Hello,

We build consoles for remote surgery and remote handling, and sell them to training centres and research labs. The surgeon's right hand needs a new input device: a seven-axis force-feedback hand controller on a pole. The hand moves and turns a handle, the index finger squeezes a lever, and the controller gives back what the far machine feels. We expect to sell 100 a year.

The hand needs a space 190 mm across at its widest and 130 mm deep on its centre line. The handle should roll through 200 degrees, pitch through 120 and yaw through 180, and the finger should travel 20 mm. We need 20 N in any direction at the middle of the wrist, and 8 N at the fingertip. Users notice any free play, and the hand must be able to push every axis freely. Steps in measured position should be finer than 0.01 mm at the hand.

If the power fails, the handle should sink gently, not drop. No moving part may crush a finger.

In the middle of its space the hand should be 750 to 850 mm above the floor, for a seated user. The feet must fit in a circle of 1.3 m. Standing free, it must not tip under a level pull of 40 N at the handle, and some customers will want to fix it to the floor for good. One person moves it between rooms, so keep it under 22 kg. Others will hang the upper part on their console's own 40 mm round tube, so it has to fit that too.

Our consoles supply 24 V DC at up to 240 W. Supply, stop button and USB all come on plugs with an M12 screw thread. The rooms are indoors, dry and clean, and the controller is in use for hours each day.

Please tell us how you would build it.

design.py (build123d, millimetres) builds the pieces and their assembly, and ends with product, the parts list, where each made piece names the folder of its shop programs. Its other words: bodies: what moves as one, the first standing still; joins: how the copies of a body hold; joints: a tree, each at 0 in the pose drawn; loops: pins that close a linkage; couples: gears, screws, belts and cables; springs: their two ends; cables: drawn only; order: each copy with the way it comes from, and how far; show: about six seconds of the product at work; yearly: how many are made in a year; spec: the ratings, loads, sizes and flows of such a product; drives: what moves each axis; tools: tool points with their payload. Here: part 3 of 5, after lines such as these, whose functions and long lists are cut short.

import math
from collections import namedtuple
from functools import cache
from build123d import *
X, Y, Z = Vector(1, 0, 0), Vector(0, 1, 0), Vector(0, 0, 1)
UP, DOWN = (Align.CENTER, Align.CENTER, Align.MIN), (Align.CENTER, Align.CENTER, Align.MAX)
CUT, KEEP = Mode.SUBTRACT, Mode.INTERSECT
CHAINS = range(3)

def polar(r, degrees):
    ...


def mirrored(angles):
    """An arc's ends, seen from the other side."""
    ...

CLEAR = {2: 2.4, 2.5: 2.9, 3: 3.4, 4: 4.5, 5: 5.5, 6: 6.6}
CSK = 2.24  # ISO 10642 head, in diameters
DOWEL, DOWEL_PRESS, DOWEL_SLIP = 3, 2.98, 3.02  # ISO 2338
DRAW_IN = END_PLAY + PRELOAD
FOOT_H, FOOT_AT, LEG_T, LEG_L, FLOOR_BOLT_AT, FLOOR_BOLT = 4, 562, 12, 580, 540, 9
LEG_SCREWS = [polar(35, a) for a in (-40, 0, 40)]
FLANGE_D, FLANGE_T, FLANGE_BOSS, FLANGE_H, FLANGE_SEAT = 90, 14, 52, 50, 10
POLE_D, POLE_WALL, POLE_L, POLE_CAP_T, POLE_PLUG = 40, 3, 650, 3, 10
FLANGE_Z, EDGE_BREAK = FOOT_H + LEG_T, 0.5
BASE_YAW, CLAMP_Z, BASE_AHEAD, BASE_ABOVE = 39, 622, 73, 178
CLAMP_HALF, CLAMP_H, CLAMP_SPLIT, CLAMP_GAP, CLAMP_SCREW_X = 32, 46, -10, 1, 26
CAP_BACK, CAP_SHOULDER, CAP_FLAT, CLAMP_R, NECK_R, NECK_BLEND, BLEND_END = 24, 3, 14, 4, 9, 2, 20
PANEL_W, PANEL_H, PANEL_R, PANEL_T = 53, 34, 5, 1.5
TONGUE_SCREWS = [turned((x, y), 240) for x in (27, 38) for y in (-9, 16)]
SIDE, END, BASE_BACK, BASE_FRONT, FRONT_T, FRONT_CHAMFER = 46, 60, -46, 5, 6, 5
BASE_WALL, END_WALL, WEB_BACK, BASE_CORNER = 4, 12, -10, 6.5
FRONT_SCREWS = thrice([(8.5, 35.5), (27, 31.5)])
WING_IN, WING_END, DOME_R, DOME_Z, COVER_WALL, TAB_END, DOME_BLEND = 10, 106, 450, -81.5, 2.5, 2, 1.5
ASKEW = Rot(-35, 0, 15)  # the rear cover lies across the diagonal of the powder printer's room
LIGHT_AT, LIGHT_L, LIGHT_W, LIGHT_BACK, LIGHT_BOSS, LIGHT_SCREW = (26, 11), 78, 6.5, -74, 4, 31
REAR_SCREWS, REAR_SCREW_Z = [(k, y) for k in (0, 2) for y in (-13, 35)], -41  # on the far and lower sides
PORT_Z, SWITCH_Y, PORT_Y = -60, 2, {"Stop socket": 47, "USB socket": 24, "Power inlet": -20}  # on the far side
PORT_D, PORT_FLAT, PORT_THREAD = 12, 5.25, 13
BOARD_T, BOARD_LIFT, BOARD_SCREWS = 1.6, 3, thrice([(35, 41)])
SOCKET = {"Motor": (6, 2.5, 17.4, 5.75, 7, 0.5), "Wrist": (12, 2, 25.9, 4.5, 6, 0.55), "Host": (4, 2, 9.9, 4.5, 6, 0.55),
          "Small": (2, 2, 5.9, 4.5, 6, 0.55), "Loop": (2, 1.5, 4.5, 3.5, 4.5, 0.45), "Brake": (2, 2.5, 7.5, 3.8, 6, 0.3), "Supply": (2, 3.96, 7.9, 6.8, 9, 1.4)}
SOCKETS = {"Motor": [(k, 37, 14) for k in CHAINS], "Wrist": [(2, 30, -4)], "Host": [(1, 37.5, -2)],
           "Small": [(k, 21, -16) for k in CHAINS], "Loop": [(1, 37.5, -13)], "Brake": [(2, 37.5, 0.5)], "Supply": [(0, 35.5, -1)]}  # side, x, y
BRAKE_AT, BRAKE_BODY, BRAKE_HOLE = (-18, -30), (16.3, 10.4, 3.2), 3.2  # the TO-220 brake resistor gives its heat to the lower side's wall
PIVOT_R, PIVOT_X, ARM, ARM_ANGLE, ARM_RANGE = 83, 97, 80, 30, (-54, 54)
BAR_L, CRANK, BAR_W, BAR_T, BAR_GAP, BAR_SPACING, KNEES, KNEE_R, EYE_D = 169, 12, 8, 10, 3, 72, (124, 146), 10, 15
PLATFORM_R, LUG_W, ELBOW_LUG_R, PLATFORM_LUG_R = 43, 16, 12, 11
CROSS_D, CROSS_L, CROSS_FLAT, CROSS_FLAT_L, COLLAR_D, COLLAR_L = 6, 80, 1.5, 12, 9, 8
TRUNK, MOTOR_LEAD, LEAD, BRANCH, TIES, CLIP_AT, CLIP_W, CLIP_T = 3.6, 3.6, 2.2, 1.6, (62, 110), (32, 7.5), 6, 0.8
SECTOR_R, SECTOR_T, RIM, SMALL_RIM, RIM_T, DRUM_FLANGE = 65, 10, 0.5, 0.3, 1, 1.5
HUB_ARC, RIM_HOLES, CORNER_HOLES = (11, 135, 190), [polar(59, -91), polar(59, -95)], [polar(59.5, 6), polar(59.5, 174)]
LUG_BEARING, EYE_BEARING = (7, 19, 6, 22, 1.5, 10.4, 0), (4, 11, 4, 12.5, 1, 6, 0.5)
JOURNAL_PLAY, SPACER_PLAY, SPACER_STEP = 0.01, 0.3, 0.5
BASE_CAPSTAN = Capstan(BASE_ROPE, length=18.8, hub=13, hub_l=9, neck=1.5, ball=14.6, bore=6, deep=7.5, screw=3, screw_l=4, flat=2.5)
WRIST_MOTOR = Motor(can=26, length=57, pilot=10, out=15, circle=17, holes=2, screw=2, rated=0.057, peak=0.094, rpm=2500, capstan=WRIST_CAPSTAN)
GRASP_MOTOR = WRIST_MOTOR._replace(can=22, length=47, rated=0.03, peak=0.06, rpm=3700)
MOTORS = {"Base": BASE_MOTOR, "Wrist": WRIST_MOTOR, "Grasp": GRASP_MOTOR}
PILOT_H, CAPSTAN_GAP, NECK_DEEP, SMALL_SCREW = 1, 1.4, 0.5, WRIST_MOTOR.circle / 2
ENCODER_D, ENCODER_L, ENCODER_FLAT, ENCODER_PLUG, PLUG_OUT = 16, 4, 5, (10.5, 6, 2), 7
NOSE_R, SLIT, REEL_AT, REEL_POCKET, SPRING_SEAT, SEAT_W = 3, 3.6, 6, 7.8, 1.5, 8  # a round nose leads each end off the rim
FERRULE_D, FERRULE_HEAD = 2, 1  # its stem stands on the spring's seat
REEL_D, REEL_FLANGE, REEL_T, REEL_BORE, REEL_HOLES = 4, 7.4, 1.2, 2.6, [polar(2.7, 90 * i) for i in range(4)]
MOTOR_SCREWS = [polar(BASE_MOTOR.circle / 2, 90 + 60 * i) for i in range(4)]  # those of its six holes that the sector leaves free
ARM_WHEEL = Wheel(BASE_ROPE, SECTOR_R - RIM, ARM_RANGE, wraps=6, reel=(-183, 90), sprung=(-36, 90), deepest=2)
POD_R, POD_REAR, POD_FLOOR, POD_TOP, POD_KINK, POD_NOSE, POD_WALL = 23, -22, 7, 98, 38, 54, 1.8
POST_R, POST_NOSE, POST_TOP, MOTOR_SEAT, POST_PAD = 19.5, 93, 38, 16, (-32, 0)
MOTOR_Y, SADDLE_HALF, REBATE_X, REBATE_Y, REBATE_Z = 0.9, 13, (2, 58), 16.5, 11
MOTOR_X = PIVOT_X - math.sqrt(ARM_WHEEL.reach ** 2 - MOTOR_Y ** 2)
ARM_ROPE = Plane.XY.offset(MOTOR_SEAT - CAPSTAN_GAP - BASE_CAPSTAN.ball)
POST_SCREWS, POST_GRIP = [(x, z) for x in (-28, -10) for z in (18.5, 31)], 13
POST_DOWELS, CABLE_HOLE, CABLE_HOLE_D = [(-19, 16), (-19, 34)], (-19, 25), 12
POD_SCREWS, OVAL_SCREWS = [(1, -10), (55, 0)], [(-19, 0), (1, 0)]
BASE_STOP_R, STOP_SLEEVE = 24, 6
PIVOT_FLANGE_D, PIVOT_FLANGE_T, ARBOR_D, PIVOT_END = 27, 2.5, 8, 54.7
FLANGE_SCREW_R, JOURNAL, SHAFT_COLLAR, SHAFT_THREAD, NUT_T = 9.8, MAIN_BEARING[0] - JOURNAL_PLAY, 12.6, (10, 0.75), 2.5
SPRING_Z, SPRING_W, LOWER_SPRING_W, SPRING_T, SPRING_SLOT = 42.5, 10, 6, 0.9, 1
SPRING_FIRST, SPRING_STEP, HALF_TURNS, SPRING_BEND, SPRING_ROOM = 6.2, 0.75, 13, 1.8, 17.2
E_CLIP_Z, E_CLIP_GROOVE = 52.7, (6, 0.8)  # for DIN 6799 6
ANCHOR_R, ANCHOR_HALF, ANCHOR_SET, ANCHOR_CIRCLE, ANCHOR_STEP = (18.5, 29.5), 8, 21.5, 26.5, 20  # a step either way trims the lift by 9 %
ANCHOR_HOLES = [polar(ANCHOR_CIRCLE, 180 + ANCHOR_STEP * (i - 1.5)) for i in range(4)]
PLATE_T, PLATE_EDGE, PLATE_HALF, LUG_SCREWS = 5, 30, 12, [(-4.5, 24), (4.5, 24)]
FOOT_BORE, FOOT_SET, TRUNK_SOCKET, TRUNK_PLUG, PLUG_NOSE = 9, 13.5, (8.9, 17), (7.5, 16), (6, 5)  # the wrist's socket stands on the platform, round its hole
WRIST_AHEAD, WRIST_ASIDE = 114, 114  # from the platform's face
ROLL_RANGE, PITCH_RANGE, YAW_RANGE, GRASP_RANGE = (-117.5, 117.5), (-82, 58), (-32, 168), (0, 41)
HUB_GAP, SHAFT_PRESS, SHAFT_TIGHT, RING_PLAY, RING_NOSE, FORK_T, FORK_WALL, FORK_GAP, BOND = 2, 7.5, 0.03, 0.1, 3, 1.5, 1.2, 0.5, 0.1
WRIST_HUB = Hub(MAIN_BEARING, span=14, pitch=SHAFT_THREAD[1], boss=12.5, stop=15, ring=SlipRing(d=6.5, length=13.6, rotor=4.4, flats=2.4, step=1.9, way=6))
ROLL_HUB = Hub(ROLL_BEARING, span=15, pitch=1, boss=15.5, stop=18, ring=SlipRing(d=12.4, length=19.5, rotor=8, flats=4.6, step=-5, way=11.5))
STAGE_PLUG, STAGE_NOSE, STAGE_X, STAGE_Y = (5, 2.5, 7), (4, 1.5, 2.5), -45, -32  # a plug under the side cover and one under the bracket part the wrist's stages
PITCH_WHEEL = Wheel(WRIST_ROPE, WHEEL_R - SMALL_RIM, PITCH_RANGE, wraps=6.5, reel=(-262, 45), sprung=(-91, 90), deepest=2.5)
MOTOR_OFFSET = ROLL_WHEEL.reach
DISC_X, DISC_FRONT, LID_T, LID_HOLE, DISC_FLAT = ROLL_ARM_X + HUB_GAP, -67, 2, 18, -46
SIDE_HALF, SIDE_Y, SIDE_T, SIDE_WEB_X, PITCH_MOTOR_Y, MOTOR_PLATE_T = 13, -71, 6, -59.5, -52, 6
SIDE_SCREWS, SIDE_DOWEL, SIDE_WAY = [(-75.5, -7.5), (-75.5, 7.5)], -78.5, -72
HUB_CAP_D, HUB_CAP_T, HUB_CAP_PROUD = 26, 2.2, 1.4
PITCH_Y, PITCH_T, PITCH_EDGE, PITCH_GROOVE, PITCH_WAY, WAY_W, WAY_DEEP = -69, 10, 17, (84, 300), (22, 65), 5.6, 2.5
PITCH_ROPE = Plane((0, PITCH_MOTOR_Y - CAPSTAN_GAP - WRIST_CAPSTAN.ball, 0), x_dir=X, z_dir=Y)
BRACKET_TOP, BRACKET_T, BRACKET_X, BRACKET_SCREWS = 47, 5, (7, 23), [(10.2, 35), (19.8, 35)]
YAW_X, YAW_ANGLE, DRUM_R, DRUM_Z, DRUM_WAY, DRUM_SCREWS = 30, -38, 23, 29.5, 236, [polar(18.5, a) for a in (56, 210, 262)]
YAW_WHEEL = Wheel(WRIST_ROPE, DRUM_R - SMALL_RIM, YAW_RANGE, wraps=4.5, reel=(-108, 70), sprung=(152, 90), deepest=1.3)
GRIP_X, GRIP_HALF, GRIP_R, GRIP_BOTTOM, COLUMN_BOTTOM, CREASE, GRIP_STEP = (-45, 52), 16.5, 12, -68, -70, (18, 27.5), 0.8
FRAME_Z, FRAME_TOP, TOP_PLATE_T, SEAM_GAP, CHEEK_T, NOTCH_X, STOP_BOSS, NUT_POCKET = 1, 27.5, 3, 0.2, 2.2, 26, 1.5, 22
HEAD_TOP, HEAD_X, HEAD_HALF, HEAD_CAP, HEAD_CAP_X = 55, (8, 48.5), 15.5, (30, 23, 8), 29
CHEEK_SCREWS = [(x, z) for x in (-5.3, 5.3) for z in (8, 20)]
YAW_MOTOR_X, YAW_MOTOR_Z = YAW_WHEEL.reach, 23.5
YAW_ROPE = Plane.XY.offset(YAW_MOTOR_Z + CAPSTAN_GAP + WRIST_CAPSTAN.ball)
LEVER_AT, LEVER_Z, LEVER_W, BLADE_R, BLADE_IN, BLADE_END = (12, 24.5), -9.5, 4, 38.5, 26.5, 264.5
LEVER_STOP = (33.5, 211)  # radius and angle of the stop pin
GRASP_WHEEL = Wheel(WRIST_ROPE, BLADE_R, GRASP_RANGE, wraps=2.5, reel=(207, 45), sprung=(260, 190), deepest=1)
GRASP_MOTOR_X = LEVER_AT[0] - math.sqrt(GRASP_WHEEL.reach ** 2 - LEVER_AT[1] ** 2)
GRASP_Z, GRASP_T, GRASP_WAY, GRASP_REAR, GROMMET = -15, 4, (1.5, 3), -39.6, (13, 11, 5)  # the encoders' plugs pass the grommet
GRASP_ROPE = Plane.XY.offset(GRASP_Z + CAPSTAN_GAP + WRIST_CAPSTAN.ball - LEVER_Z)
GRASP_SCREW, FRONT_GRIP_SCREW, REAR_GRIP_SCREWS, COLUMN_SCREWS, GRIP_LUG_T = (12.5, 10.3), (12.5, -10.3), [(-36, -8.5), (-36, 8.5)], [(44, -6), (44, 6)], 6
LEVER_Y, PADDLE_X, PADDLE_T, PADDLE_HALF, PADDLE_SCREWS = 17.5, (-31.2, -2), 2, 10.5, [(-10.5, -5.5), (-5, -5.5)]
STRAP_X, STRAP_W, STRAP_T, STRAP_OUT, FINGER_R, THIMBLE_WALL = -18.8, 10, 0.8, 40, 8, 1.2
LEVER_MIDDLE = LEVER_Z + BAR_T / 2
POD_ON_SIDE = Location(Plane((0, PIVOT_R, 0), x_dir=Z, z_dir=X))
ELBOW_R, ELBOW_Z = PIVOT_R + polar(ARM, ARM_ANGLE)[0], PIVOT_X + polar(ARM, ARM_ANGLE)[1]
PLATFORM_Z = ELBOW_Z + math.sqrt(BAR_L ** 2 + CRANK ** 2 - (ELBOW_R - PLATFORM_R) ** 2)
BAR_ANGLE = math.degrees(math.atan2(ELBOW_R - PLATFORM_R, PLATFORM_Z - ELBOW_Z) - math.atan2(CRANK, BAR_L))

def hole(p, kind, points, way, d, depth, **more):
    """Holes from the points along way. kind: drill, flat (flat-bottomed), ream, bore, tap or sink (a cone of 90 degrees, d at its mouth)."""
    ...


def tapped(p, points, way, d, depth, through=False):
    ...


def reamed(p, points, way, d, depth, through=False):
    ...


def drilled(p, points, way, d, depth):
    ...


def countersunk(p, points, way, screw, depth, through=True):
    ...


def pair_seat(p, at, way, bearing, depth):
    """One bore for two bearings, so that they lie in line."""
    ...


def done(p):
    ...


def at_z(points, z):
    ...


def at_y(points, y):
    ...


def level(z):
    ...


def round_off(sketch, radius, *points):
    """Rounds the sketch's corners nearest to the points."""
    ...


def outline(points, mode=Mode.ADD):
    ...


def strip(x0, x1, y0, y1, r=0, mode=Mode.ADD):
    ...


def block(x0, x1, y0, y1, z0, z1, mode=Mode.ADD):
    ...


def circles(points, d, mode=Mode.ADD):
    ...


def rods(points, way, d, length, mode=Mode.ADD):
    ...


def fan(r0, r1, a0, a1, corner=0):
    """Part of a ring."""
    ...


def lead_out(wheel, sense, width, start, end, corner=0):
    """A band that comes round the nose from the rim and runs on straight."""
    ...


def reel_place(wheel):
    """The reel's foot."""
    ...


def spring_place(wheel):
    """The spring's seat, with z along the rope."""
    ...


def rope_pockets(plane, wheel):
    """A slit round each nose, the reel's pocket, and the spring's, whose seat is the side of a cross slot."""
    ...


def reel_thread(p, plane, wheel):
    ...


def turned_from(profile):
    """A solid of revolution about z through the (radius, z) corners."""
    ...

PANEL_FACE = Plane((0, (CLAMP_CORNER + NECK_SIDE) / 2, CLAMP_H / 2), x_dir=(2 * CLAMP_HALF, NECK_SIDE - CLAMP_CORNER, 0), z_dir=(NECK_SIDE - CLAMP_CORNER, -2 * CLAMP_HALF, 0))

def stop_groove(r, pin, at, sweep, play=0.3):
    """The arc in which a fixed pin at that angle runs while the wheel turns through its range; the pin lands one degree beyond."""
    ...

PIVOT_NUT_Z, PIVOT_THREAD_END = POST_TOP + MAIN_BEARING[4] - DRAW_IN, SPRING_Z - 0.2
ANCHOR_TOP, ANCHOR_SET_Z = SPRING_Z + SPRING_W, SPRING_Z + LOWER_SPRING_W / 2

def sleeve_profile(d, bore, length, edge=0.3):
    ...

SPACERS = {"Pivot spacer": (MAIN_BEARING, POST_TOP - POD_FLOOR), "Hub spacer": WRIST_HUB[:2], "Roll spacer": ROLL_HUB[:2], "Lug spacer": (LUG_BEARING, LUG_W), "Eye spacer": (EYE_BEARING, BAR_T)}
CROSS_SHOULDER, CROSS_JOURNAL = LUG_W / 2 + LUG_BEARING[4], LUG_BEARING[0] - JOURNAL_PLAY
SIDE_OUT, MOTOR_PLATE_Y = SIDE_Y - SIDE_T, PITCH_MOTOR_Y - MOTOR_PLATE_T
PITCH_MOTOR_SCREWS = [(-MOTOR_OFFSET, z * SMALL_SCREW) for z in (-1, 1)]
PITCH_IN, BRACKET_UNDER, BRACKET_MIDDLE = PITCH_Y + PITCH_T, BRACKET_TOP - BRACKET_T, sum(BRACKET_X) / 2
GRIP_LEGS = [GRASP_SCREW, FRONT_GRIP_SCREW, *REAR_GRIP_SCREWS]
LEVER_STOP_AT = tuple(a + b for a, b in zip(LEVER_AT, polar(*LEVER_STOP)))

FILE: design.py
@cache
def make_grasp_bracket():
    """Hangs under the frame on four legs; carries the grasp motor and the lever's pivot and stop."""
    top, front = GRASP_Z + GRASP_T, GRASP_SCREW[0] + 3.6
    with BuildPart() as p:
        with BuildSketch(level(GRASP_Z)) as s:
            strip(GRASP_REAR, front, -13.6, 13.6)
            round_off(s, 6, (GRASP_REAR, 13.6), (GRASP_REAR, -13.6))
            strip(LEVER_AT[0] - 5, front, 0, LEVER_AT[1])
            circles([LEVER_AT], 10)
            round_off(s, 3.2, (LEVER_AT[0] - 5, 13.6), (front, LEVER_AT[1] - 5))
            circles([(YAW_MOTOR_X, 0)], WRIST_MOTOR.can + 1, CUT)
        extrude(amount=GRASP_T)
        rods(at_z(GRIP_LEGS, top), Z, 6, FRAME_Z - top)
        hole(p, "ream", [(GRASP_MOTOR_X, 0, top)], -Z, WRIST_MOTOR.pilot, GRASP_T, through=True)
        countersunk(p, [(GRASP_MOTOR_X, y * SMALL_SCREW, top) for y in (-1, 1)], -Z, 2, GRASP_T)
        drilled(p, at_z(GRIP_LEGS, FRAME_Z), -Z, 3.2, FRAME_Z - GRASP_Z)
        drilled(p, [(*GRASP_WAY, top)], -Z, GROMMET[0], GRASP_T)
        reamed(p, [(*LEVER_STOP_AT, top)], -Z, DOWEL_PRESS, GRASP_T, through=True)
        tapped(p, [(*LEVER_AT, top)], -Z, 3, GRASP_T, through=True)
    return done(p)


@cache
def make_finger_lever():
    """Origin on its pivot. The curved blade reaches into the grip and carries the rope."""
    near, far, tip = LEVER_Y - LEVER_AT[1], LEVER_Y + LEVER_W - LEVER_AT[1], PADDLE_X[0] - LEVER_AT[0]
    with BuildPart() as p:
        with BuildSketch() as s:
            add(fan(BLADE_IN, BLADE_R, 180, BLADE_END))
            strip(tip, 0, far, 1, mode=CUT)
            strip(tip, 0, near, far)
            Circle(EYE_D / 2)
            round_off(s, 2.7, (-BLADE_R, near), (-BLADE_IN, near), (-EYE_D / 2, far))
        extrude(amount=BAR_T)
        add(rope_pockets(GRASP_ROPE, GRASP_WHEEL), mode=CUT)
        extrude(stop_groove(LEVER_STOP[0], DOWEL, LEVER_STOP[1], mirrored(GRASP_RANGE)), 3, mode=CUT)
        pair_seat(p, (0, 0, BAR_T), -Z, EYE_BEARING, BAR_T)
        reel_thread(p, GRASP_ROPE, GRASP_WHEEL)
        tapped(p, [(x - LEVER_AT[0], far, z - LEVER_Z) for x, z in PADDLE_SCREWS], -Y, 2, LEVER_W + 0.8)
    return done(p)


def finger_section(inset):
    """Across the finger, inside its strap."""
    with BuildSketch() as s:
        strip(LEVER_Y + LEVER_W + STRAP_T + inset, STRAP_OUT - STRAP_T - inset, LEVER_MIDDLE - PADDLE_HALF + inset, LEVER_MIDDLE + PADDLE_HALF - inset)
        round_off(s, FINGER_R - inset, *[(STRAP_OUT, LEVER_MIDDLE + side * PADDLE_HALF) for side in (-1, 1)])
    return s.sketch


def thimble(inset):
    with BuildPart() as p:
        extrude(Plane.YZ.offset(PADDLE_X[0] + inset) * finger_section(inset), STRAP_X - STRAP_W / 2 - 0.2 - PADDLE_X[0] - inset)
        fillet(p.faces().sort_by(Axis.X)[0].edges().sort_by(Axis.Y)[1:], FINGER_R - 2 - inset)
    return p.part


@cache
def make_finger_paddle():
    """The shoe on the lever that the index finger presses; its strap passes under it. The fingertip lies in a closed thimble, so it can't get between the shoe and the wrist."""
    face = LEVER_Y + LEVER_W
    with BuildPart() as p:
        block(*PADDLE_X, LEVER_Y, face + PADDLE_T, LEVER_MIDDLE - PADDLE_HALF, LEVER_MIDDLE + PADDLE_HALF)
        add(thimble(0))
        add(thimble(THIMBLE_WALL), mode=CUT)
        block(*PADDLE_X, LEVER_Y, face, LEVER_Z - 0.2, LEVER_Z + BAR_T + 0.2, CUT)
        block(STRAP_X - STRAP_W / 2 - 0.2, STRAP_X + STRAP_W / 2 + 0.2, LEVER_Y, face + STRAP_T, -20, 20, CUT)
        countersunk(p, at_y(PADDLE_SCREWS, face + PADDLE_T), -Y, 2, PADDLE_T)
    return done(p)


# ---------------------------------------------------------------- bought parts
def hex_socket(z, across_flats, depth):
    with BuildSketch(level(z)) as s:
        RegularPolygon(across_flats / 2, 6, major_radius=False)
    extrude(s.sketch, -depth, mode=CUT)


@cache
def make_screw(name):
    """A standard screw by its name; the origin is the middle of the face under the head, or of the top of a countersunk or set screw."""
    kind, size = name.split()
    d, length = map(float, size.lstrip("M").split("x"))
    shank = [(0, -length), (0.4 * d, -length), (d / 2, 0.1 * d - length)]
    cap, key = {2: (3.8, 1.5), 2.5: (4.5, 2), 3: (5.5, 2.5), 4: (7, 3), 5: (8.5, 4), 6: (10, 5)}.get(d, (0, 0))
    with BuildPart() as p:
        if kind == "ISO4762":
            add(turned_from([*shank, (d / 2, 0), (cap / 2, 0), (cap / 2, 0.9 * d), (cap / 2 - 0.1 * d, d), (0, d)]))
            hex_socket(d, key, 0.55 * d)
        elif kind == "ISO10642":
            add(turned_from([*shank, (d / 2, (1 - CSK) * d / 2), (CSK * d / 2, 0), (0, 0)]))
            hex_socket(0, 0.63 * d, 0.44 * d)
        elif kind == "ISO4026":
            add(turned_from([*shank, (d / 2, 0), (0, 0)]))
            hex_socket(0, d / 2, d / 2)
        elif kind == "ISO7380":
            add(turned_from([*shank, (d / 2, 0), (0.94 * d, 0), (0.94 * d, 0.1 * d), (0.76 * d, 0.36 * d), (0.42 * d, 0.55 * d), (0, 0.55 * d)]))
            hex_socket(0.55 * d, 0.6 * d, 0.35 * d)
        else:
            add(turned_from([(0, -length), (0.2, -length), (d / 2, 0.8 * d - length), (d / 2, 0), (0.95 * d, 0), (0.95 * d, 0.48 * d), (0.63 * d, 0.83 * d), (0, 0.83 * d)]))
            for turn in (0, 90):
                with Locations((0, 0, 0.83 * d)):
                    Box(d, 0.2 * d, 0.45 * d, rotation=(0, 0, turn), align=DOWN, mode=CUT)
    return p.part


@cache
def make_tube(d, bore, length):
    with BuildPart() as p:
        Cylinder(d / 2, length, align=UP)
        if bore:
            Cylinder(bore / 2, length, align=UP, mode=CUT)
    return p.part


@cache
def make_dowel(d, length):
    return turned_from(sleeve_profile(d, 0, length, d / 10))


@cache
def make_insert():
    return turned_from([(1.5, 0), (1.5, -4), (2, -4), (2, 0)])


@cache
def make_grommet(d, bore, length):
    return turned_from([(bore / 2, 0), (bore / 2 + 0.6, -1), (d / 2 + 1, -1), (d / 2 + 1, 0), (d / 2 + 0.02, 0), (d / 2 + 0.02, length), (bore / 2, length)])


@cache
def make_rubber_foot():
    return turned_from([(0, 0), (0, -FOOT_H), (8.4, -FOOT_H), (10, 0)])


@cache
def make_outer_ring(bearing):
    """With its shields; z = 0 is the flange's shoulder."""
    bore, d, width, flange, lip, inner, _ = bearing
    shield, gap = (inner + 0.6 * (d - inner)) / 2, inner / 2 + 0.06
    return turned_from([(gap, lip - width + 0.3), (shield, lip - width + 0.3), (shield, lip - width), (d / 2 - 0.2, lip - width), (d / 2, lip - width + 0.2), (d / 2, 0), (flange / 2, 0), (flange / 2, lip),
                        (shield, lip), (shield, lip - 0.3), (gap, lip - 0.3)])


@cache
def make_inner_ring(bearing):
    bore, _, width, _, lip, inner, more = bearing
    return turned_from([(bore / 2, lip - width - more), (inner / 2, lip - width - more), (inner / 2, lip + more), (bore / 2, lip + more)])


# The shoulder is shorter than the stack of inner rings, so that the head clamps them
EYE_STACK, PIN_L, PIN_THREAD, PIN_HEAD = BAR_T - DRAW_IN + 2 * (EYE_BEARING[4] + EYE_BEARING[6]), 12, 5, (9, 1.3)


@cache
def make_bar_pin():
    r, rim, high = (EYE_BEARING[0] - JOURNAL_PLAY) / 2, PIN_HEAD[0] / 2, PIN_HEAD[1]
    with BuildPart() as p:
        add(turned_from([(0, -PIN_L - PIN_THREAD), (1.2, -PIN_L - PIN_THREAD), (1.5, 0.3 - PIN_L - PIN_THREAD), (1.5, -PIN_L), (r, -PIN_L), (r, 0), (rim, 0), (rim, high - 0.3), (rim - 0.3, high), (0, high)]))
        hex_socket(high, 2, 1.8)
    return p.part


@cache
def make_nut(d, across_flats, thick):
    with BuildPart() as p:
        with BuildSketch():
            RegularPolygon(across_flats / 2, 6, major_radius=False)
            Circle(d / 2, mode=CUT)
        extrude(amount=thick)
    return p.part


def motor_screws(motor):
    return [polar(motor.circle / 2, 360 * i / motor.holes) for i in range(motor.holes)]


def plug_place(motor):
    """Where the lead leaves the plug in the encoder's side, with z along the lead."""
    return Location(Plane((0, PLUG_OUT, -motor.length - ENCODER_L / 2), x_dir=X, z_dir=Y))


@cache
def make_encoder_plug(less=0):
    width, length, high = ENCODER_PLUG
    with BuildPart() as p:
        Box(width - less, high - less, length, align=DOWN)
        block(less / 2 - 1, 1 - less / 2, 0, high / 2 + 0.4, -length, 0)  # the key
    return p.part


@cache
def make_motor(motor):
    """Can and encoder, with the socket for both; the face is z = 0 and the shaft points to +z."""
    can, length, pilot, shaft, end = motor.can / 2, motor.length, motor.pilot / 2 - 0.01, motor.capstan.bore / 2 + 0.03, -motor.length - ENCODER_L
    with BuildPart() as p:
        add(turned_from([(0, end), (ENCODER_D / 2, end), (ENCODER_D / 2, -length), (can - 0.5, -length), (can, 0.5 - length), (can, 0), (pilot, 0), (pilot, PILOT_H), (shaft, PILOT_H), (shaft, 4 - length), (0, 4 - length)]))
        block(-can, can, ENCODER_FLAT, can, end, -length, CUT)
        add(plug_place(motor) * make_encoder_plug(0.04), mode=CUT)
        rods(at_z(motor_screws(motor), 0), -Z, motor.screw, 2.5 * motor.screw, CUT)
    return p.part


@cache
def make_motor_shaft(motor):
    r, back = motor.capstan.bore / 2, 4.1 - motor.length
    with BuildPart() as p:
        add(turned_from([(0, back), (r, back), (r, motor.out - 0.3), (r - 0.3, motor.out), (0, motor.out)]))
        block(motor.capstan.flat, 2 * r, -r, r, CAPSTAN_GAP, motor.out, CUT)
    return p.part

@cache
def make_rope(wheel):
    """From a turn round the reel, across the wheel's rim in a helix, and through the spring to its swaged ferrule."""
    d, spring, (start, _), (end, _), reel = wheel.rope.d, wheel.rope.spring, wheel.reel, wheel.sprung, reel_place(wheel).position
    with BuildPart() as rim:
        with BuildLine():
            Helix((wheel.stagger + wheel.drop) * 360 / (end - start + 0.4), wheel.stagger + wheel.drop, wheel.floor + d / 2, lefthand=True)
        with BuildSketch(Plane.XZ):
            strip(wheel.floor, wheel.floor + d, -d / 2, d / 2)
        sweep(is_frenet=True)
    with BuildPart() as p:
        add(Location((0, 0, -wheel.drop), end + 0.2) * rim.part)
        with BuildSketch(level(wheel.stagger)):
            add(lead_out(wheel, -1, d, 0, REEL_AT))
            circles([(reel.X, reel.Y)], REEL_D + 2 * d)
            circles([(reel.X, reel.Y)], REEL_D, CUT)
        with BuildSketch(level(-wheel.drop)):
            add(lead_out(wheel, 1, d, 0, SPRING_SEAT + spring.fitted_length))
        extrude(amount=d / 2, both=True)
        with Locations(spring_place(wheel) * Pos(0, 0, spring.fitted_length)):
            Cylinder(FERRULE_D / 2, spring.fitted_length, align=DOWN)
            Cylinder(spring.outer / 2 - 0.1, FERRULE_HEAD, align=UP)
    return p.part


@cache
def make_wraps(wheel):
    """The rope's turns on its capstan, as far as they stand out of the groove."""
    rope = wheel.rope
    with BuildPart() as p:
        Cylinder(rope.drum / 2 + rope.d, wheel.wraps * rope.pitch)
        Cylinder(rope.crest / 2, wheel.wraps * rope.pitch, mode=CUT)
    return p.part


@cache
def make_balance_spring(width):
    """A spiral of half turns, with a straight end bent in through the arbor and one bent out through the anchor; drawn as fitted, wound up by two thirds of a turn."""
    half, radii = SPRING_T / 2, [SPRING_FIRST + SPRING_STEP * (i + 0.5) for i in range(HALF_TURNS)]
    bends = radii[0] - SPRING_BEND, radii[-1] + SPRING_BEND
    inner, outer = (math.degrees(math.asin(SPRING_BEND / r)) for r in bends)
    with BuildPart() as p:
        with BuildSketch():
            for i, r in enumerate(radii):
                with Locations((SPRING_STEP / 2 * (1 if i % 2 else -1), 0)):
                    add(fan(r - half, r + half, *((0, 180) if i % 2 else (180 + outer * (r == radii[-1]), 360 - inner * (r == radii[0])))))
            for (x, y), angles, end in ((polar(bends[0], -inner), (-inner, 90), -ARBOR_D / 2 - half), (polar(bends[1], 180 + outer), (outer, 90), -ANCHOR_R[1])):
                with Locations((x - SPRING_STEP / 2, y)):
                    add(fan(SPRING_BEND - half, SPRING_BEND + half, *angles))
                strip(*sorted((x - SPRING_STEP / 2, end)), -half, half)
        extrude(amount=width)
    return p.part


@cache
def make_e_clip():
    d, thick = 12, 0.7
    with BuildPart() as p:
        Cylinder(d / 2, thick, align=UP)
        Cylinder(E_CLIP_GROOVE[0] / 2, thick, align=UP, mode=CUT)
        block(0, d, -2.63, 2.63, 0, thick, CUT)
    return p.part


@cache
def make_strap():
    with BuildPart() as p:
        with BuildSketch(Plane.YZ.offset(STRAP_X)):
            add(finger_section(-STRAP_T))
            add(finger_section(0), mode=CUT)
        extrude(amount=STRAP_W / 2, both=True)
    return p.part


ON_BAR, IN_CLIP = (BAR_GAP + BAR_T / 2, -(BAR_W + TRUNK) / 2 - 0.05), (ELBOW_LUG_R + CLIP_T + TRUNK / 2 + 0.2, (SECTOR_T - TRUNK) / 2 + CLIP_T)  # the trunk's middle


@cache
def make_cable_tie():
    """Round a bar and the trunk beside it."""
    y, z = ON_BAR
    with BuildPart() as p:
        with BuildSketch(Plane.YZ):
            for more, mode in ((0.6, Mode.ADD), (0, CUT)):
                half = [(BAR_T / 2 + more, BAR_W / 2 + more), (BAR_T / 2 + more, -BAR_W / 2 - 0.4 * more), (1 + 0.4 * more, z - TRUNK / 2 - more)]
                outline([(y + side * a, b) for side in (1, -1) for a, b in half[::side]], mode)
        extrude(amount=1.25, both=True)
    return p.part


@cache
def make_cable_clip():
    """A P-clip; it lies on the sector's face and holds the trunk beside its straight edge."""
    with BuildPart() as p:
        with BuildSketch(Plane.YZ.offset(CLIP_AT[0])):
            strip(CLIP_AT[1] - CLIP_W / 2, IN_CLIP[0], SECTOR_T / 2, SECTOR_T / 2 + 2 * CLIP_T)
            circles([IN_CLIP], TRUNK + 2 * CLIP_T)
            circles([IN_CLIP], TRUNK, CUT)
        extrude(amount=CLIP_W / 2, both=True)
        rods([(*CLIP_AT, 0)], Z, CLEAR[2.5], SECTOR_T, CUT)
    return p.part


@cache
def make_slip_ring(ring):
    """The case, which stands on z = 0."""
    with BuildPart() as p:
        Cylinder(ring.d / 2, ring.length, align=UP)
        rods([(0, 0, 1)], Z, ring.rotor + 0.06, ring.length, CUT)
    return p.part


@cache
def make_slip_rotor(ring):
    with BuildPart() as p:
        rods([(0, 0, 1.1)], Z, ring.rotor, ring.length + RING_NOSE - 1.1)
        with Locations(*[(0, side * (ring.flats + ring.rotor) / 2, ring.length) for side in (-1, 1)]):
            Box(ring.rotor, ring.rotor, RING_NOSE, align=UP, mode=CUT)
    return p.part


@cache
def make_trunk_plug(less=0):
    """It meets its socket on z = 0, and its lead leaves along z."""
    with BuildPart() as p:
        rods([(0, 0, 0)], Z, *TRUNK_PLUG)
        rods([(0, 0, 0)], -Z, PLUG_NOSE[0] - less, PLUG_NOSE[1])
        block(-0.5, 0.5, 0, PLUG_NOSE[0] / 2 + 0.5, -PLUG_NOSE[1], 0)  # the key
    return p.part


@cache
def make_trunk_socket():
    with BuildPart() as p:
        rods([(0, 0, 0)], -Z, *TRUNK_SOCKET)
        add(make_trunk_plug(0.04), mode=CUT)
    return p.part


@cache
def make_stage_plug(less=0):
    """It meets its socket on z = 0, and its lead leaves along z."""
    width, high, length = STAGE_NOSE
    with BuildPart() as p:
        Box(width - less, high - less, length, align=DOWN)
        chamfer(p.edges().filter_by(Axis.Z).group_by(Axis.Y)[-1], 0.5)  # the key
        Box(*STAGE_PLUG, align=UP)
    return p.part


@cache
def make_stage_socket():
    with BuildPart() as p:
        Box(*STAGE_PLUG, align=DOWN)
        add(make_stage_plug(0.04), mode=CUT)
    return p.part


@cache
def make_brake_resistor():
    """Origin in its screw's hole, on its cooled face; the leads leave along x."""
    length, width, thick = BRAKE_BODY
    with BuildPart() as p:
        block(-BRAKE_HOLE, length - BRAKE_HOLE, -width / 2, width / 2, 0, thick)
        Cylinder(BRAKE_HOLE / 2, thick, align=UP, mode=CUT)
    return p.part


@cache
def make_port():
    """A round panel socket with a flat on its thread, and its flange behind the wall at z = 0."""
    with BuildPart() as p:
        add(turned_from([(0, -7), (5, -7), (5, -2), (8, -2), (8, 0), (PORT_D / 2, 0), (PORT_D / 2, PORT_THREAD), (4.1, PORT_THREAD), (4.1, 2), (0, 2)]))
        block(PORT_FLAT, PORT_D, -PORT_D, PORT_D, 0, PORT_THREAD, CUT)
    return p.part


@cache
def make_rocker():
    with BuildPart() as p:
        Box(19, 12.7, 11, align=DOWN)
        Box(7.8, 4.8, 17.1, align=DOWN)
        Box(21, 15, 2, align=UP)
        with BuildSketch(Plane.XZ):
            outline([(-8.3, 2), (8.3, 2), (8.3, 5.1), (0, 3.1), (-8.3, 3.1)])
        extrude(amount=5, both=True)
    return p.part


@cache
def make_socket(kind):
    _, _, length, width, high, _ = SOCKET[kind]
    with BuildPart() as p:
        Box(length, width, high, align=UP)
        block(0.6 - length / 2, length / 2 - 0.6, 0.6 - width / 2, width / 2 - 0.6, 1.5, high, CUT)
        block(-0.8, 0.8, 0, width, 2.5, high, CUT)  # the key's slot
    return p.part


@cache
def make_plug(kind):
    _, _, length, width, high, _ = SOCKET[kind]
    with BuildPart() as p:
        block(0.58 - length / 2, length / 2 - 0.58, 0.58 - width / 2, width / 2 - 0.58, 1.5, high + 2)
        block(-0.7, 0.7, 0, width / 2, 2.6, high + 2)
    return p.part


# ---------------------------------------------------------------- frames
STAND = Rot(0, 0, -BASE_YAW)
NECK = STAND * Pos(0, 0, CLAMP_Z)
BASE = NECK * Location(Plane((BASE_AHEAD, 0, BASE_ABOVE), x_dir=Y, z_dir=X))
SIDES = [BASE * Rot(0, 0, 120 * k) for k in CHAINS]
PODS = [side * POD_ON_SIDE for side in SIDES]
PIVOTS = [pod * Pos(PIVOT_X, 0, 0) for pod in PODS]
ARMS = [pivot * Rot(0, 0, ARM_ANGLE - 90) for pivot in PIVOTS]
ELBOWS = [pod * Pos(ELBOW_Z, PIVOT_R - ELBOW_R, 0) * Rot(0, 0, BAR_ANGLE) for pod in PODS]
KNUCKLES = [elbow * Pos(BAR_L, CRANK, 0) for elbow in ELBOWS]
PLATFORM = BASE * Pos(0, 0, PLATFORM_Z + PLATFORM_LUG_R - PLATE_T)
FOOT = PLATFORM * Pos(0, 0, PLATE_T)
TRUNK_END = FOOT * Rot(180, 0, 0)
WRIST = Pos(FOOT.position + Vector(WRIST_AHEAD, -WRIST_ASIDE, 0))
BRACKET = WRIST * Pos(YAW_X, 0, 0)
HANDLE = BRACKET * Rot(0, 0, YAW_ANGLE)
LEVER = HANDLE * Pos(*LEVER_AT, LEVER_Z)
EYE_MIDDLE = Vector(0, BAR_GAP + BAR_T / 2, 0)
BOARD = BASE * Pos(0, 0, WEB_BACK - BOARD_LIFT) * Rot(180, 0, 0)


def facing(frame, at, way, x_dir=None):
    """A place in a frame, with its z along way."""
    return frame * Location(Plane(Vector(at), x_dir=x_dir, z_dir=way))


def spot(frame, at=(0, 0, 0)):
    return [round(v, 3) for v in (frame * Pos(Vector(at))).position]


def heading(frame, way=Z):
    return [round(v, 5) for v in (frame * Pos(Vector(way))).position - frame.position]


# ---------------------------------------------------------------- copies, in the order in which they are fitted
PLACES, BODIES, JOINS, ORDER, JOINTS, LOOPS, COUPLES, DRIVES, SPRINGS = {}, {"base": []}, [], [], [], [], [], [], []
SCREW_NAMES = {"ISO4762": "Cap screw", "ISO10642": "Countersunk screw", "ISO7380": "Button screw", "ISO4026": "Set screw", "TAPPING": "Tapping screw"}
SCREWS, UNITS = {}, {}


def copy(name, body, place):
    PLACES.setdefault(name, []).append(place)
    BODIES.setdefault(body, []).append(f"{name}-{len(PLACES[name])}")
    return BODIES[body][-1]


def put(steps, name, body, place, way=Z, travel=20, **join):
    """Fits one copy, which comes from way in its own axes; press=other or glue=other says how it is held."""
    made = copy(name, body, place)
    steps.append({"put": [made], "from": heading(place, way), "travel": travel} if any("put" in step for step in steps) else {"put": [made]})
    JOINS.extend([made, other, how] for how, other in join.items())
    return made


def group(name):
    """The steps of something that is built aside."""
    ORDER.append({"group": name, "steps": []})
    return ORDER[-1]["steps"]


def bring(steps, name, frame, way, travel, **more):
    steps.append({"put": ["@" + name], "from": heading(frame, way), "travel": travel, **more})


def screws(steps, size, body, frame, points, way, sunk=0):
    """Screws whose heads bear at the points and whose shanks point along way."""
    kind, thread = size.split()
    name = f"{SCREW_NAMES[kind]} {thread}"
    SCREWS[name] = size
    made = [copy(name, body, facing(frame, at, -way)) for at in points]
    steps.append({"put": made, "from": heading(frame, -way), "travel": float(thread.split("x")[1]) + 2 + sunk})
    return made


def dowels(steps, size, body, frame, points, way, depth, into, kind="Dowel"):
    """Pins pressed so deep into the face at the points; they stand out along way."""
    return [put(steps, f"{kind} {size}", body, facing(frame, Vector(at) - way * depth, way), travel=depth + 2, press=into) for at in points]


def bearings(steps, kind, spacer, frame, housing, fixed, turning):
    """Two flanged bearings back to back, the first one's shoulder at z = 0. Both are pressed home and keep the spacer between them; the shaft's nut or screw gives the preload."""
    (_, _, width, _, lip, _, more), span = SPACERS[f"{spacer} spacer"]
    for place, drawn_in in ((frame * Rot(180, 0, 0), 0), (frame * Pos(0, 0, span), DRAW_IN)):
        rings = [copy(f"{kind} bearing outer ring", fixed, place), copy(f"{kind} bearing inner ring", turning, place * Pos(0, 0, -drawn_in))]
        steps.append({"put": rings, "from": heading(place), "travel": 22})
        JOINS.append([rings[0], housing, "press"])
        if not drawn_in:
            put(steps, f"{spacer} spacer", turning, frame * Pos(0, 0, width - lip + more), travel=span + 12)


def plug_in(steps, name, body, place, socket, travel):
    put(steps, name, body, place, travel=travel, press=socket)


def plug_encoder(steps, joint):
    motor, body, face, parts, _ = UNITS[joint]
    plug_in(steps, "Encoder plug", body, face * plug_place(motor), parts[0], ENCODER_PLUG[1])


def hinge(name, on, moves, frame, way=Z, sweep=None):
    JOINTS.append({"name": name, "type": "hinge", "on": on, "moves": moves, "at": spot(frame), "axis": heading(frame, way), **({"range": list(sweep)} if sweep else {})})


def motor_unit(joint, kind, body, face):
    """A motor with its capstan, built aside; its rotor is a body of its own."""
    steps, rotor, c = group(f"{joint} motor"), f"{joint} rotor", MOTORS[kind].capstan
    parts = [copy(f"{kind} motor", body, face), copy(f"{kind} motor rotor", rotor, face)]
    steps.append({"put": parts})
    capstan = put(steps, "Base capstan" if c is BASE_CAPSTAN else "Wrist capstan", rotor, face * Pos(0, 0, CAPSTAN_GAP))
    screws(steps, f"ISO4026 M{c.screw}x{c.screw_l}", rotor, face, [(c.flat + c.screw_l, 0, CAPSTAN_GAP + c.hub_l / 2)], -X)
    hinge(rotor, body, rotor, face)
    UNITS[joint] = MOTORS[kind], body, face, parts, capstan


def rope_drive(steps, joint, wraps, wheel, body, frame):
    """Fits reel and spring from the frame's upper side, and winds the rope round the wheel, with the capstan's ball on z = 0."""
    motor, _, face, parts, capstan = UNITS[joint]
    rope, reel, seat = copy(f"{joint.split()[0].capitalize()} rope", body, frame), frame * reel_place(wheel), frame * spring_place(wheel)
    at = (frame.inverse() * face).position
    along = (math.degrees(math.atan2(at.Y, at.X)) - wheel.reel[0]) % 360 / (wheel.sprung[0] - wheel.reel[0])
    wraps = copy(f"{wraps} rope wraps", f"{joint} rotor", frame * Pos(at.X, at.Y, wheel.stagger * (1 - 2 * along)))
    JOINS.append([rope, put(steps, "Rope reel", body, reel, travel=8), "linked"])
    screws(steps, "ISO7380 M2.5x6", body, reel, [(0, 0, 2 * REEL_T)], -Z)
    spring = put(steps, "Arm rope spring" if wheel is ARM_WHEEL else "Wrist rope spring", body, seat, -Y, 14)
    SPRINGS.append({"copy": spring, "from": [body, spot(seat)], "to": [body, spot(seat, Z * wheel.rope.spring.fitted_length)]})
    steps.extend({"put": [part], "in_place": "wound"} for part in (rope, wraps))
    JOINS.append([wraps, capstan, "linked"])
    COUPLES.append({"follows": f"{joint} rotor", "drive": joint, "between": [wraps, rope], "friction": True})
    DRIVES.append({"joint": joint, "by": parts, "rated": round(motor.rated * wheel.ratio, 2), "peak": round(motor.peak * wheel.ratio, 2), "speed": round(motor.rpm * 6 / wheel.ratio, -1), "brake": False})


def fit_stand():
    flange = put(ORDER, "Pole flange", "base", STAND * Pos(0, 0, FLANGE_Z))
    pole = put(ORDER, "Pole", "base", STAND * Pos(0, 0, FLANGE_Z + FLANGE_SEAT), travel=FLANGE_H, weld=flange)
    for k in CHAINS:
        place = STAND * Rot(0, 0, 120 * k) * Pos(0, 0, FOOT_H)
        leg = put(ORDER, "Leg", "base", place, -Z)
        screws(ORDER, "ISO10642 M6x25", "base", place, at_z(LEG_SCREWS, 0), Z)
        put(ORDER, "Rubber foot", "base", place * Pos(FOOT_AT, 0, 0), -Z, glue=leg)
    cap = put(ORDER, "Clamp cap", "base", NECK, travel=70, clamp=pole)
    neck = put(ORDER, "Neck", "base", NECK, -Y, clamp=pole)
    screws(ORDER, "ISO4762 M5x20", "base", NECK, [(x, CAP_SHOULDER, CLAMP_H / 2) for x in (-CLAMP_SCREW_X, CLAMP_SCREW_X)], -Y)
    put(ORDER, "Pole cap", "base", STAND * Pos(0, 0, FLANGE_Z + FLANGE_SEAT + POLE_L), travel=POLE_PLUG + 2, glue=pole)
    put(ORDER, "Clamp panel", "base", NECK * Location(PANEL_FACE.offset(-PANEL_T)), glue=neck)


BRAKE = facing(SIDES[2], (SIDE - BASE_WALL, *BRAKE_AT), -X, Y)


def socket_places(kind):
    return [facing(SIDES[k], (x, y, WEB_BACK - BOARD_LIFT - BOARD_T), -Z, Y) for k, x, y in SOCKETS[kind]]


def fit_base():
    steps = group("control board")
    board = put(steps, "Control board", "base", BOARD)
    for kind in SOCKETS:
        for place in socket_places(kind):
            put(steps, f"{kind} socket", "base", place, solder=board)
    put(ORDER, "Base body", "base", BASE, -Z, 10)
    screws(ORDER, "ISO10642 M4x14", "base", BASE, at_z(TONGUE_SCREWS, BASE_FRONT), -Z)
    put(ORDER, "Front plate", "base", BASE * Pos(0, 0, BASE_FRONT))
    screws(ORDER, "ISO10642 M4x14", "base", BASE, at_z(FRONT_SCREWS, BASE_FRONT + FRONT_T), -Z)
    for at in at_z(BOARD_SCREWS, WEB_BACK):
        put(ORDER, "Board spacer", "base", facing(BASE, at, -Z), travel=40)
    bring(ORDER, "control board", BOARD, Z, 40)
    screws(ORDER, "ISO4762 M3x10", "base", BASE, at_z(BOARD_SCREWS, WEB_BACK - BOARD_LIFT - BOARD_T), Z)
    put(ORDER, "Brake resistor", "base", BRAKE, Y, 25)
    screws(ORDER, "ISO10642 M3x10", "base", BRAKE, [(0, 0, -BASE_WALL)], Z)
    put(ORDER, "Nut M3", "base", BRAKE * Pos(0, 0, BRAKE_BODY[2]), travel=5)


def fit_arm(k):
    """A post with its motor, sector, rope and covers goes onto the base as one."""
    arm, pod, pivot, frame = f"arm {k + 1}", PODS[k], PIVOTS[k], ARMS[k]
    motor_unit(arm, "Base", "base", facing(pod, (MOTOR_X, MOTOR_Y, MOTOR_SEAT), -Z, -Y))
    steps = group(f"{arm} sector")
    sector = put(steps, "Sector", arm, frame)
    put(steps, "Pivot shaft", arm, pivot)
    screws(steps, "ISO10642 M2.5x6", arm, pivot, at_z([polar(FLANGE_SCREW_R, 120 * i) for i in range(3)], SECTOR_T / 2), -Z)
    screws(steps, "ISO10642 M2x6", arm, frame, at_z(CORNER_HOLES, -SECTOR_T / 2), Z)
    fit_cross_shaft(steps, ELBOWS[k], sector, arm, f"elbow {k + 1}")
    steps = group(arm)
    post = put(steps, "Post", "base", pod)
    dowels(steps, "3x10", "base", pod, at_y(POST_DOWELS, POD_R), Y, 6, post)
    pin, = dowels(steps, "4x16", "base", pivot, [(-BASE_STOP_R, 0, POD_FLOOR)], -Z, 10, post, "Hard pin")
    put(steps, "Stop sleeve", "base", facing(pivot, (-BASE_STOP_R, 0, POD_FLOOR), -Z), glue=pin)
    bearings(steps, "Main", "Pivot", pivot * Pos(0, 0, POD_FLOOR), post, "base", arm)
    bring(steps, f"{arm} motor", pod, Z, 50)
    screws(steps, "ISO10642 M3x14", "base", pod, [(MOTOR_X + x, MOTOR_Y + y, POD_FLOOR) for x, y in MOTOR_SCREWS], Z)
    bring(steps, f"{arm} sector", pod, -Z, 60)
    put(steps, "Shaft nut", arm, pivot * Pos(0, 0, PIVOT_NUT_Z))
    rope_drive(steps, arm, "Base", ARM_WHEEL, arm, frame * ARM_ROPE.location)
    # The top spring draws its arm back and the lower two push theirs out: together they lift 14 N of the hand unit's 19, and their pulls along the base axis cancel
    width = LOWER_SPRING_W if k else SPRING_W
    if k:
        spring = put(steps, "Lower balance spring", "base", facing(pivot, (0, 0, SPRING_Z + width), -Z, X), -Z)
    else:
        spring = put(steps, "Balance spring", "base", pivot * Pos(0, 0, SPRING_Z))
    SPRINGS.append({"copy": spring, "from": ["base", spot(pivot, (-ANCHOR_SET, 0, SPRING_Z + width / 2))], "to": [arm, spot(pivot, (ARBOR_D / 2 - 0.5, 0, SPRING_Z + width / 2))]})
    put(steps, "E-clip", arm, pivot * Pos(0, 0, E_CLIP_Z), -X, 10, snap=f"Pivot shaft-{k + 1}")
    put(steps, "Spring anchor", "base", pivot, -X, 12)
    screws(steps, "ISO4026 M3x4", "base", pivot, [(-ANCHOR_SET, SPRING_T / 2 + 4, ANCHOR_SET_Z)], -Y, 4)
    screws(steps, "ISO4762 M3x20", "base", pivot, at_z(ANCHOR_HOLES[1:3], ANCHOR_TOP), -Z)
    plug_encoder(steps, arm)
    if k == 2:  # the trunk is laid along the post and round the pivot from the side, with both its plugs on
        put(steps, "Cable clip", arm, frame, X, 15)
        screws(steps, "ISO7380 M2.5x6", arm, frame, [(*CLIP_AT, SECTOR_T / 2 + 2 * CLIP_T)], -Z)
    hinge(arm, "base", arm, pivot, sweep=ARM_RANGE)
    cover = put(steps, "Oval cover", "base", pod, -Z)
    screws(steps, "ISO4762 M3x10", "base", pod, at_z(OVAL_SCREWS, POD_FLOOR - 3), Z, 20)
    put(steps, "Oval face", "base", pod, -Z, snap=cover)
    put(steps, "Pod", "base", pod, travel=90)  # when the leads have been laid along the post
    cap = put(steps, "Pod cap", "base", pod, travel=60)
    screws(steps, "ISO4762 M3x12", "base", pod, at_z(POD_SCREWS, POST_TOP + 5), -Z, 55)
    put(steps, "Ribbed panel", "base", pod, snap=cap)
    bring(ORDER, arm, pod, -Y, 30)  # the leads' board plugs go endwise through the base's hole
    screws(ORDER, "ISO4762 M4x20", "base", pod, at_y(POST_SCREWS, POD_R - POST_GRIP), Y, 35)


def fit_cross_shaft(steps, frame, lug, carrier, body):
    bearings(steps, "Lug", "Lug", frame * Pos(0, 0, -LUG_W / 2), lug, carrier, body)
    put(steps, "Cross shaft", body, frame, -Z, CROSS_L / 2 + LUG_W)
    put(steps, "Collar", body, frame * Pos(0, 0, CROSS_SHOULDER - DRAW_IN), travel=CROSS_L / 2)  # set in threadlocker


def fit_rear_cover():
    for kind in SOCKETS:
        for i, place in enumerate(socket_places(kind)):
            plug_in(ORDER, f"{kind} plug", "base", place, f"{kind} socket-{i + 1}", 10)
    steps = group("rear cover")
    cover = put(steps, "Rear cover", "base", BASE * ASKEW.inverse())
    for side in SIDES:
        put(steps, "Wing", "base", side, travel=5, glue=cover)
    for name, y in PORT_Y.items():
        steps.append({"put": [copy(name, "base", facing(BASE, (SIDE - COVER_WALL, y, PORT_Z), X, Z))], "path": [heading(BASE, move) for move in (X * -19, Y * (SWITCH_Y - y), Z * 65)]})
        put(steps, "Port nut", "base", facing(BASE, (SIDE, y, PORT_Z), X, Z))
    for side in SIDES:
        steps.append({"put": [copy("Light strip", "base", side)], "path": [heading(side, move) for move in (Z * 12, Y * -7, Z * 60)]})
        JOINS.append([BODIES["base"][-1], cover, "glue"])
        place = facing(side, (*LIGHT_AT, LIGHT_BACK + LIGHT_BOSS + BOARD_T), -Z, Y)
        put(steps, "Light board", "base", place, -Z, 70)
        screws(steps, "TAPPING 2.2x6.5", "base", place, [(-LIGHT_SCREW, 0, 0), (LIGHT_SCREW, 0, 0)], Z, 60)
    for k, y in REAR_SCREWS:
        put(steps, "Insert", "base", facing(SIDES[k], (SIDE - BASE_WALL, y, REAR_SCREW_Z), X), travel=6, press=cover)
    put(steps, "Power switch", "base", facing(BASE, (SIDE, SWITCH_Y, PORT_Z), X, Y), snap=cover)
    bring(ORDER, "rear cover", BASE, -Z, 60)
    for k in (0, 2):
        screws(ORDER, "ISO10642 M3x8", "base", SIDES[k], [(SIDE, y, REAR_SCREW_Z) for side, y in REAR_SCREWS if side == k], -X)


ROLL_AXLE, PITCH_AXLE, YAW_AXLE = facing(WRIST, (DISC_X, 0, 0), -X, Y), facing(WRIST, (0, PITCH_Y, 0), -Y, -X), facing(HANDLE, (0, 0, DRUM_Z), -Z, GRASP_WAY)
STAGES = facing(WRIST, (STAGE_X, SIDE_OUT - STAGE_PLUG[1] / 2, 0), -X, Z), facing(WRIST, (BRACKET_MIDDLE, STAGE_Y, BRACKET_UNDER + WAY_DEEP - STAGE_PLUG[1] / 2), -Y, X)


def fit_slip_ring(steps, kind, hub, axle, shaft, fixed, turning, fork, housing):
    """The nut, then the slip ring with the plugs on its case's lead first, then the fork. Case and fork are set in silicone, and push off for service."""
    put(steps, "Roll nut" if hub is ROLL_HUB else "Shaft nut", turning, axle * Pos(0, 0, hub.nut))
    place = axle * Pos(0, 0, hub.ring.step)
    parts = [copy(f"{kind} slip ring", turning, place), copy(f"{kind} slip ring rotor", fixed, place)]
    steps.append({"put": parts, "from": heading(axle), "travel": 30})
    JOINS.append([parts[0], shaft, "glue"])
    put(steps, fork, fixed, axle, glue=housing)


def fit_handle():
    grasp_face, yaw_face = facing(HANDLE, (GRASP_MOTOR_X, 0, GRASP_Z), Z, -Y), facing(HANDLE, (YAW_MOTOR_X, 0, YAW_MOTOR_Z), Z, Y)
    motor_unit("grasp", "Grasp", "handle", grasp_face)
    motor_unit("yaw", "Wrist", "handle", yaw_face)
    steps = group("lever")
    lever = put(steps, "Finger lever", "lever", LEVER)
    bearings(steps, "Eye", "Eye", LEVER, lever, "lever", "handle")
    steps = group("grasp")
    bracket = put(steps, "Grasp bracket", "handle", HANDLE)
    put(steps, "Grommet", "handle", HANDLE * Pos(*GRASP_WAY, GRASP_Z), -Z, press=bracket)
    dowels(steps, "3x8", "handle", HANDLE, [(*LEVER_STOP_AT, GRASP_Z + GRASP_T)], Z, GRASP_T, bracket, "Hard pin")
    bring(steps, "grasp motor", HANDLE, -Z, 25)
    screws(steps, "ISO10642 M2x8", "handle", grasp_face, at_z(motor_screws(GRASP_MOTOR), GRASP_T), -Z)
    bring(steps, "lever", HANDLE, Z, 50)
    put(steps, "Shoulder screw", "handle", HANDLE * Pos(*LEVER_AT, GRASP_Z + GRASP_T + EYE_STACK))
    rope_drive(steps, "grasp", "Grasp", GRASP_WHEEL, "lever", LEVER * GRASP_ROPE.location)
    paddle = put(steps, "Finger paddle", "lever", HANDLE, Y)
    screws(steps, "ISO10642 M2x6", "lever", HANDLE, at_y(PADDLE_SCREWS, LEVER_Y + LEVER_W + PADDLE_T), -Y)
    steps.append({"put": [copy("Finger strap", "lever", HANDLE)], "in_place": "threaded"})
    JOINS.append(["Finger strap-1", paddle, "tie"])
    steps = group("drum")
    drum = put(steps, "Yaw drum", "pitch", BRACKET)
    shaft = put(steps, "Wrist shaft", "pitch", YAW_AXLE, travel=10, press=drum)
    steps = group("handle")
    frame = put(steps, "Handle frame", "handle", HANDLE)
    dowels(steps, "3x8", "handle", HANDLE, [(WRIST_HUB.stop, 0, FRAME_TOP + STOP_BOSS)], Z, 5, frame, "Hard pin")
    bearings(steps, "Main", "Hub", YAW_AXLE * Pos(0, 0, HUB_GAP), frame, "handle", "pitch")
    bring(steps, "yaw motor", HANDLE, -Z, 45)
    screws(steps, "ISO10642 M2x8", "handle", yaw_face, at_z(motor_screws(WRIST_MOTOR), FRAME_TOP - YAW_MOTOR_Z), -Z)
    bring(steps, "drum", HANDLE, Z, 30)
    fit_slip_ring(steps, "Wrist", WRIST_HUB, YAW_AXLE, shaft, "handle", "pitch", "Yaw fork", frame)
    rope_drive(steps, "yaw", "Yaw", YAW_WHEEL, "pitch", BRACKET * YAW_ROPE.location)
    bracket = put(steps, "Handle bracket", "pitch", BRACKET)
    screws(steps, "ISO10642 M3x10", "pitch", BRACKET, at_z(DRUM_SCREWS, BRACKET_TOP), -Z)
    put(steps, "Stage socket", "pitch", STAGES[1], -Y, 10, glue=bracket)
    head = put(steps, "Handle head", "handle", HANDLE, X, 70)
    put(steps, "Head cover", "handle", HANDLE, -X, 50)
    for side in (-1, 1):
        screws(steps, "ISO10642 M3x6", "handle", HANDLE, at_y(CHEEK_SCREWS, side * GRIP_HALF), Y * -side)
    put(steps, "Head cap", "handle", HANDLE * Pos(HEAD_CAP_X, 0, HEAD_TOP + HUB_CAP_PROUD - HUB_CAP_T), glue=head)
    bring(steps, "grasp", HANDLE, -Z, 40)
    screws(steps, "ISO4762 M3x25", "handle", HANDLE, at_z([GRASP_SCREW], GRASP_Z), Z)
    for joint in ("grasp", "yaw"):
        plug_encoder(steps, joint)
    put(steps, "Front grip", "handle", HANDLE, -Z, 75)
    put(steps, "Rear grip", "handle", HANDLE, -Z, 75)
    screws(steps, "ISO4762 M3x30", "handle", HANDLE, at_z([*REAR_GRIP_SCREWS, FRONT_GRIP_SCREW], GRASP_Z - GRIP_LUG_T), Z)
    screws(steps, "ISO4762 M3x12", "handle", HANDLE, at_z(COLUMN_SCREWS, FRAME_Z - GRIP_LUG_T), Z)
    hinge("yaw", "pitch", "handle", BRACKET, sweep=YAW_RANGE)
    hinge("grasp", "handle", "lever", LEVER, -Z, GRASP_RANGE)

def fit_pitch():
    face = facing(WRIST, (-MOTOR_OFFSET, PITCH_MOTOR_Y, 0), -Y, Z)
    motor_unit("pitch", "Wrist", "roll", face)
    steps = group("pitch sector")
    sector = put(steps, "Pitch sector", "pitch", WRIST)
    shaft = put(steps, "Wrist shaft", "pitch", PITCH_AXLE, travel=10, press=sector)
    steps = group("side arm")
    arm = put(steps, "Side arm", "roll", WRIST)
    for y, way in ((DISC_FLAT, -Y), (SIDE_OUT, Y)):
        put(steps, "Liner", "roll", facing(WRIST, (SIDE_WAY, y, 0), way), -Z, press=arm)
    bearings(steps, "Main", "Hub", PITCH_AXLE * Pos(0, 0, HUB_GAP), arm, "roll", "pitch")
    bring(steps, "pitch motor", WRIST, Y, 25)
    screws(steps, "ISO4762 M2x8", "roll", WRIST, at_y(PITCH_MOTOR_SCREWS, MOTOR_PLATE_Y + 2.2), Y)
    bring(steps, "pitch sector", WRIST, Y, 35, turn={"at": spot(WRIST), "axis": [0, 1, 0], "angle": 180})
    put(steps, "Hard pin 3x10", "roll", facing(WRIST, (-WRIST_HUB.stop, PITCH_Y + 2.5, 0), -Y), travel=12, press=arm)
    fit_slip_ring(steps, "Wrist", WRIST_HUB, PITCH_AXLE, shaft, "roll", "pitch", "Pitch fork", arm)
    put(steps, "Stage socket", "roll", STAGES[0], -Y, 10, glue=arm)
    rope_drive(steps, "pitch", "Pitch", PITCH_WHEEL, "pitch", WRIST * PITCH_ROPE.location)
    hinge("pitch", "roll", "pitch", WRIST, Y, PITCH_RANGE)
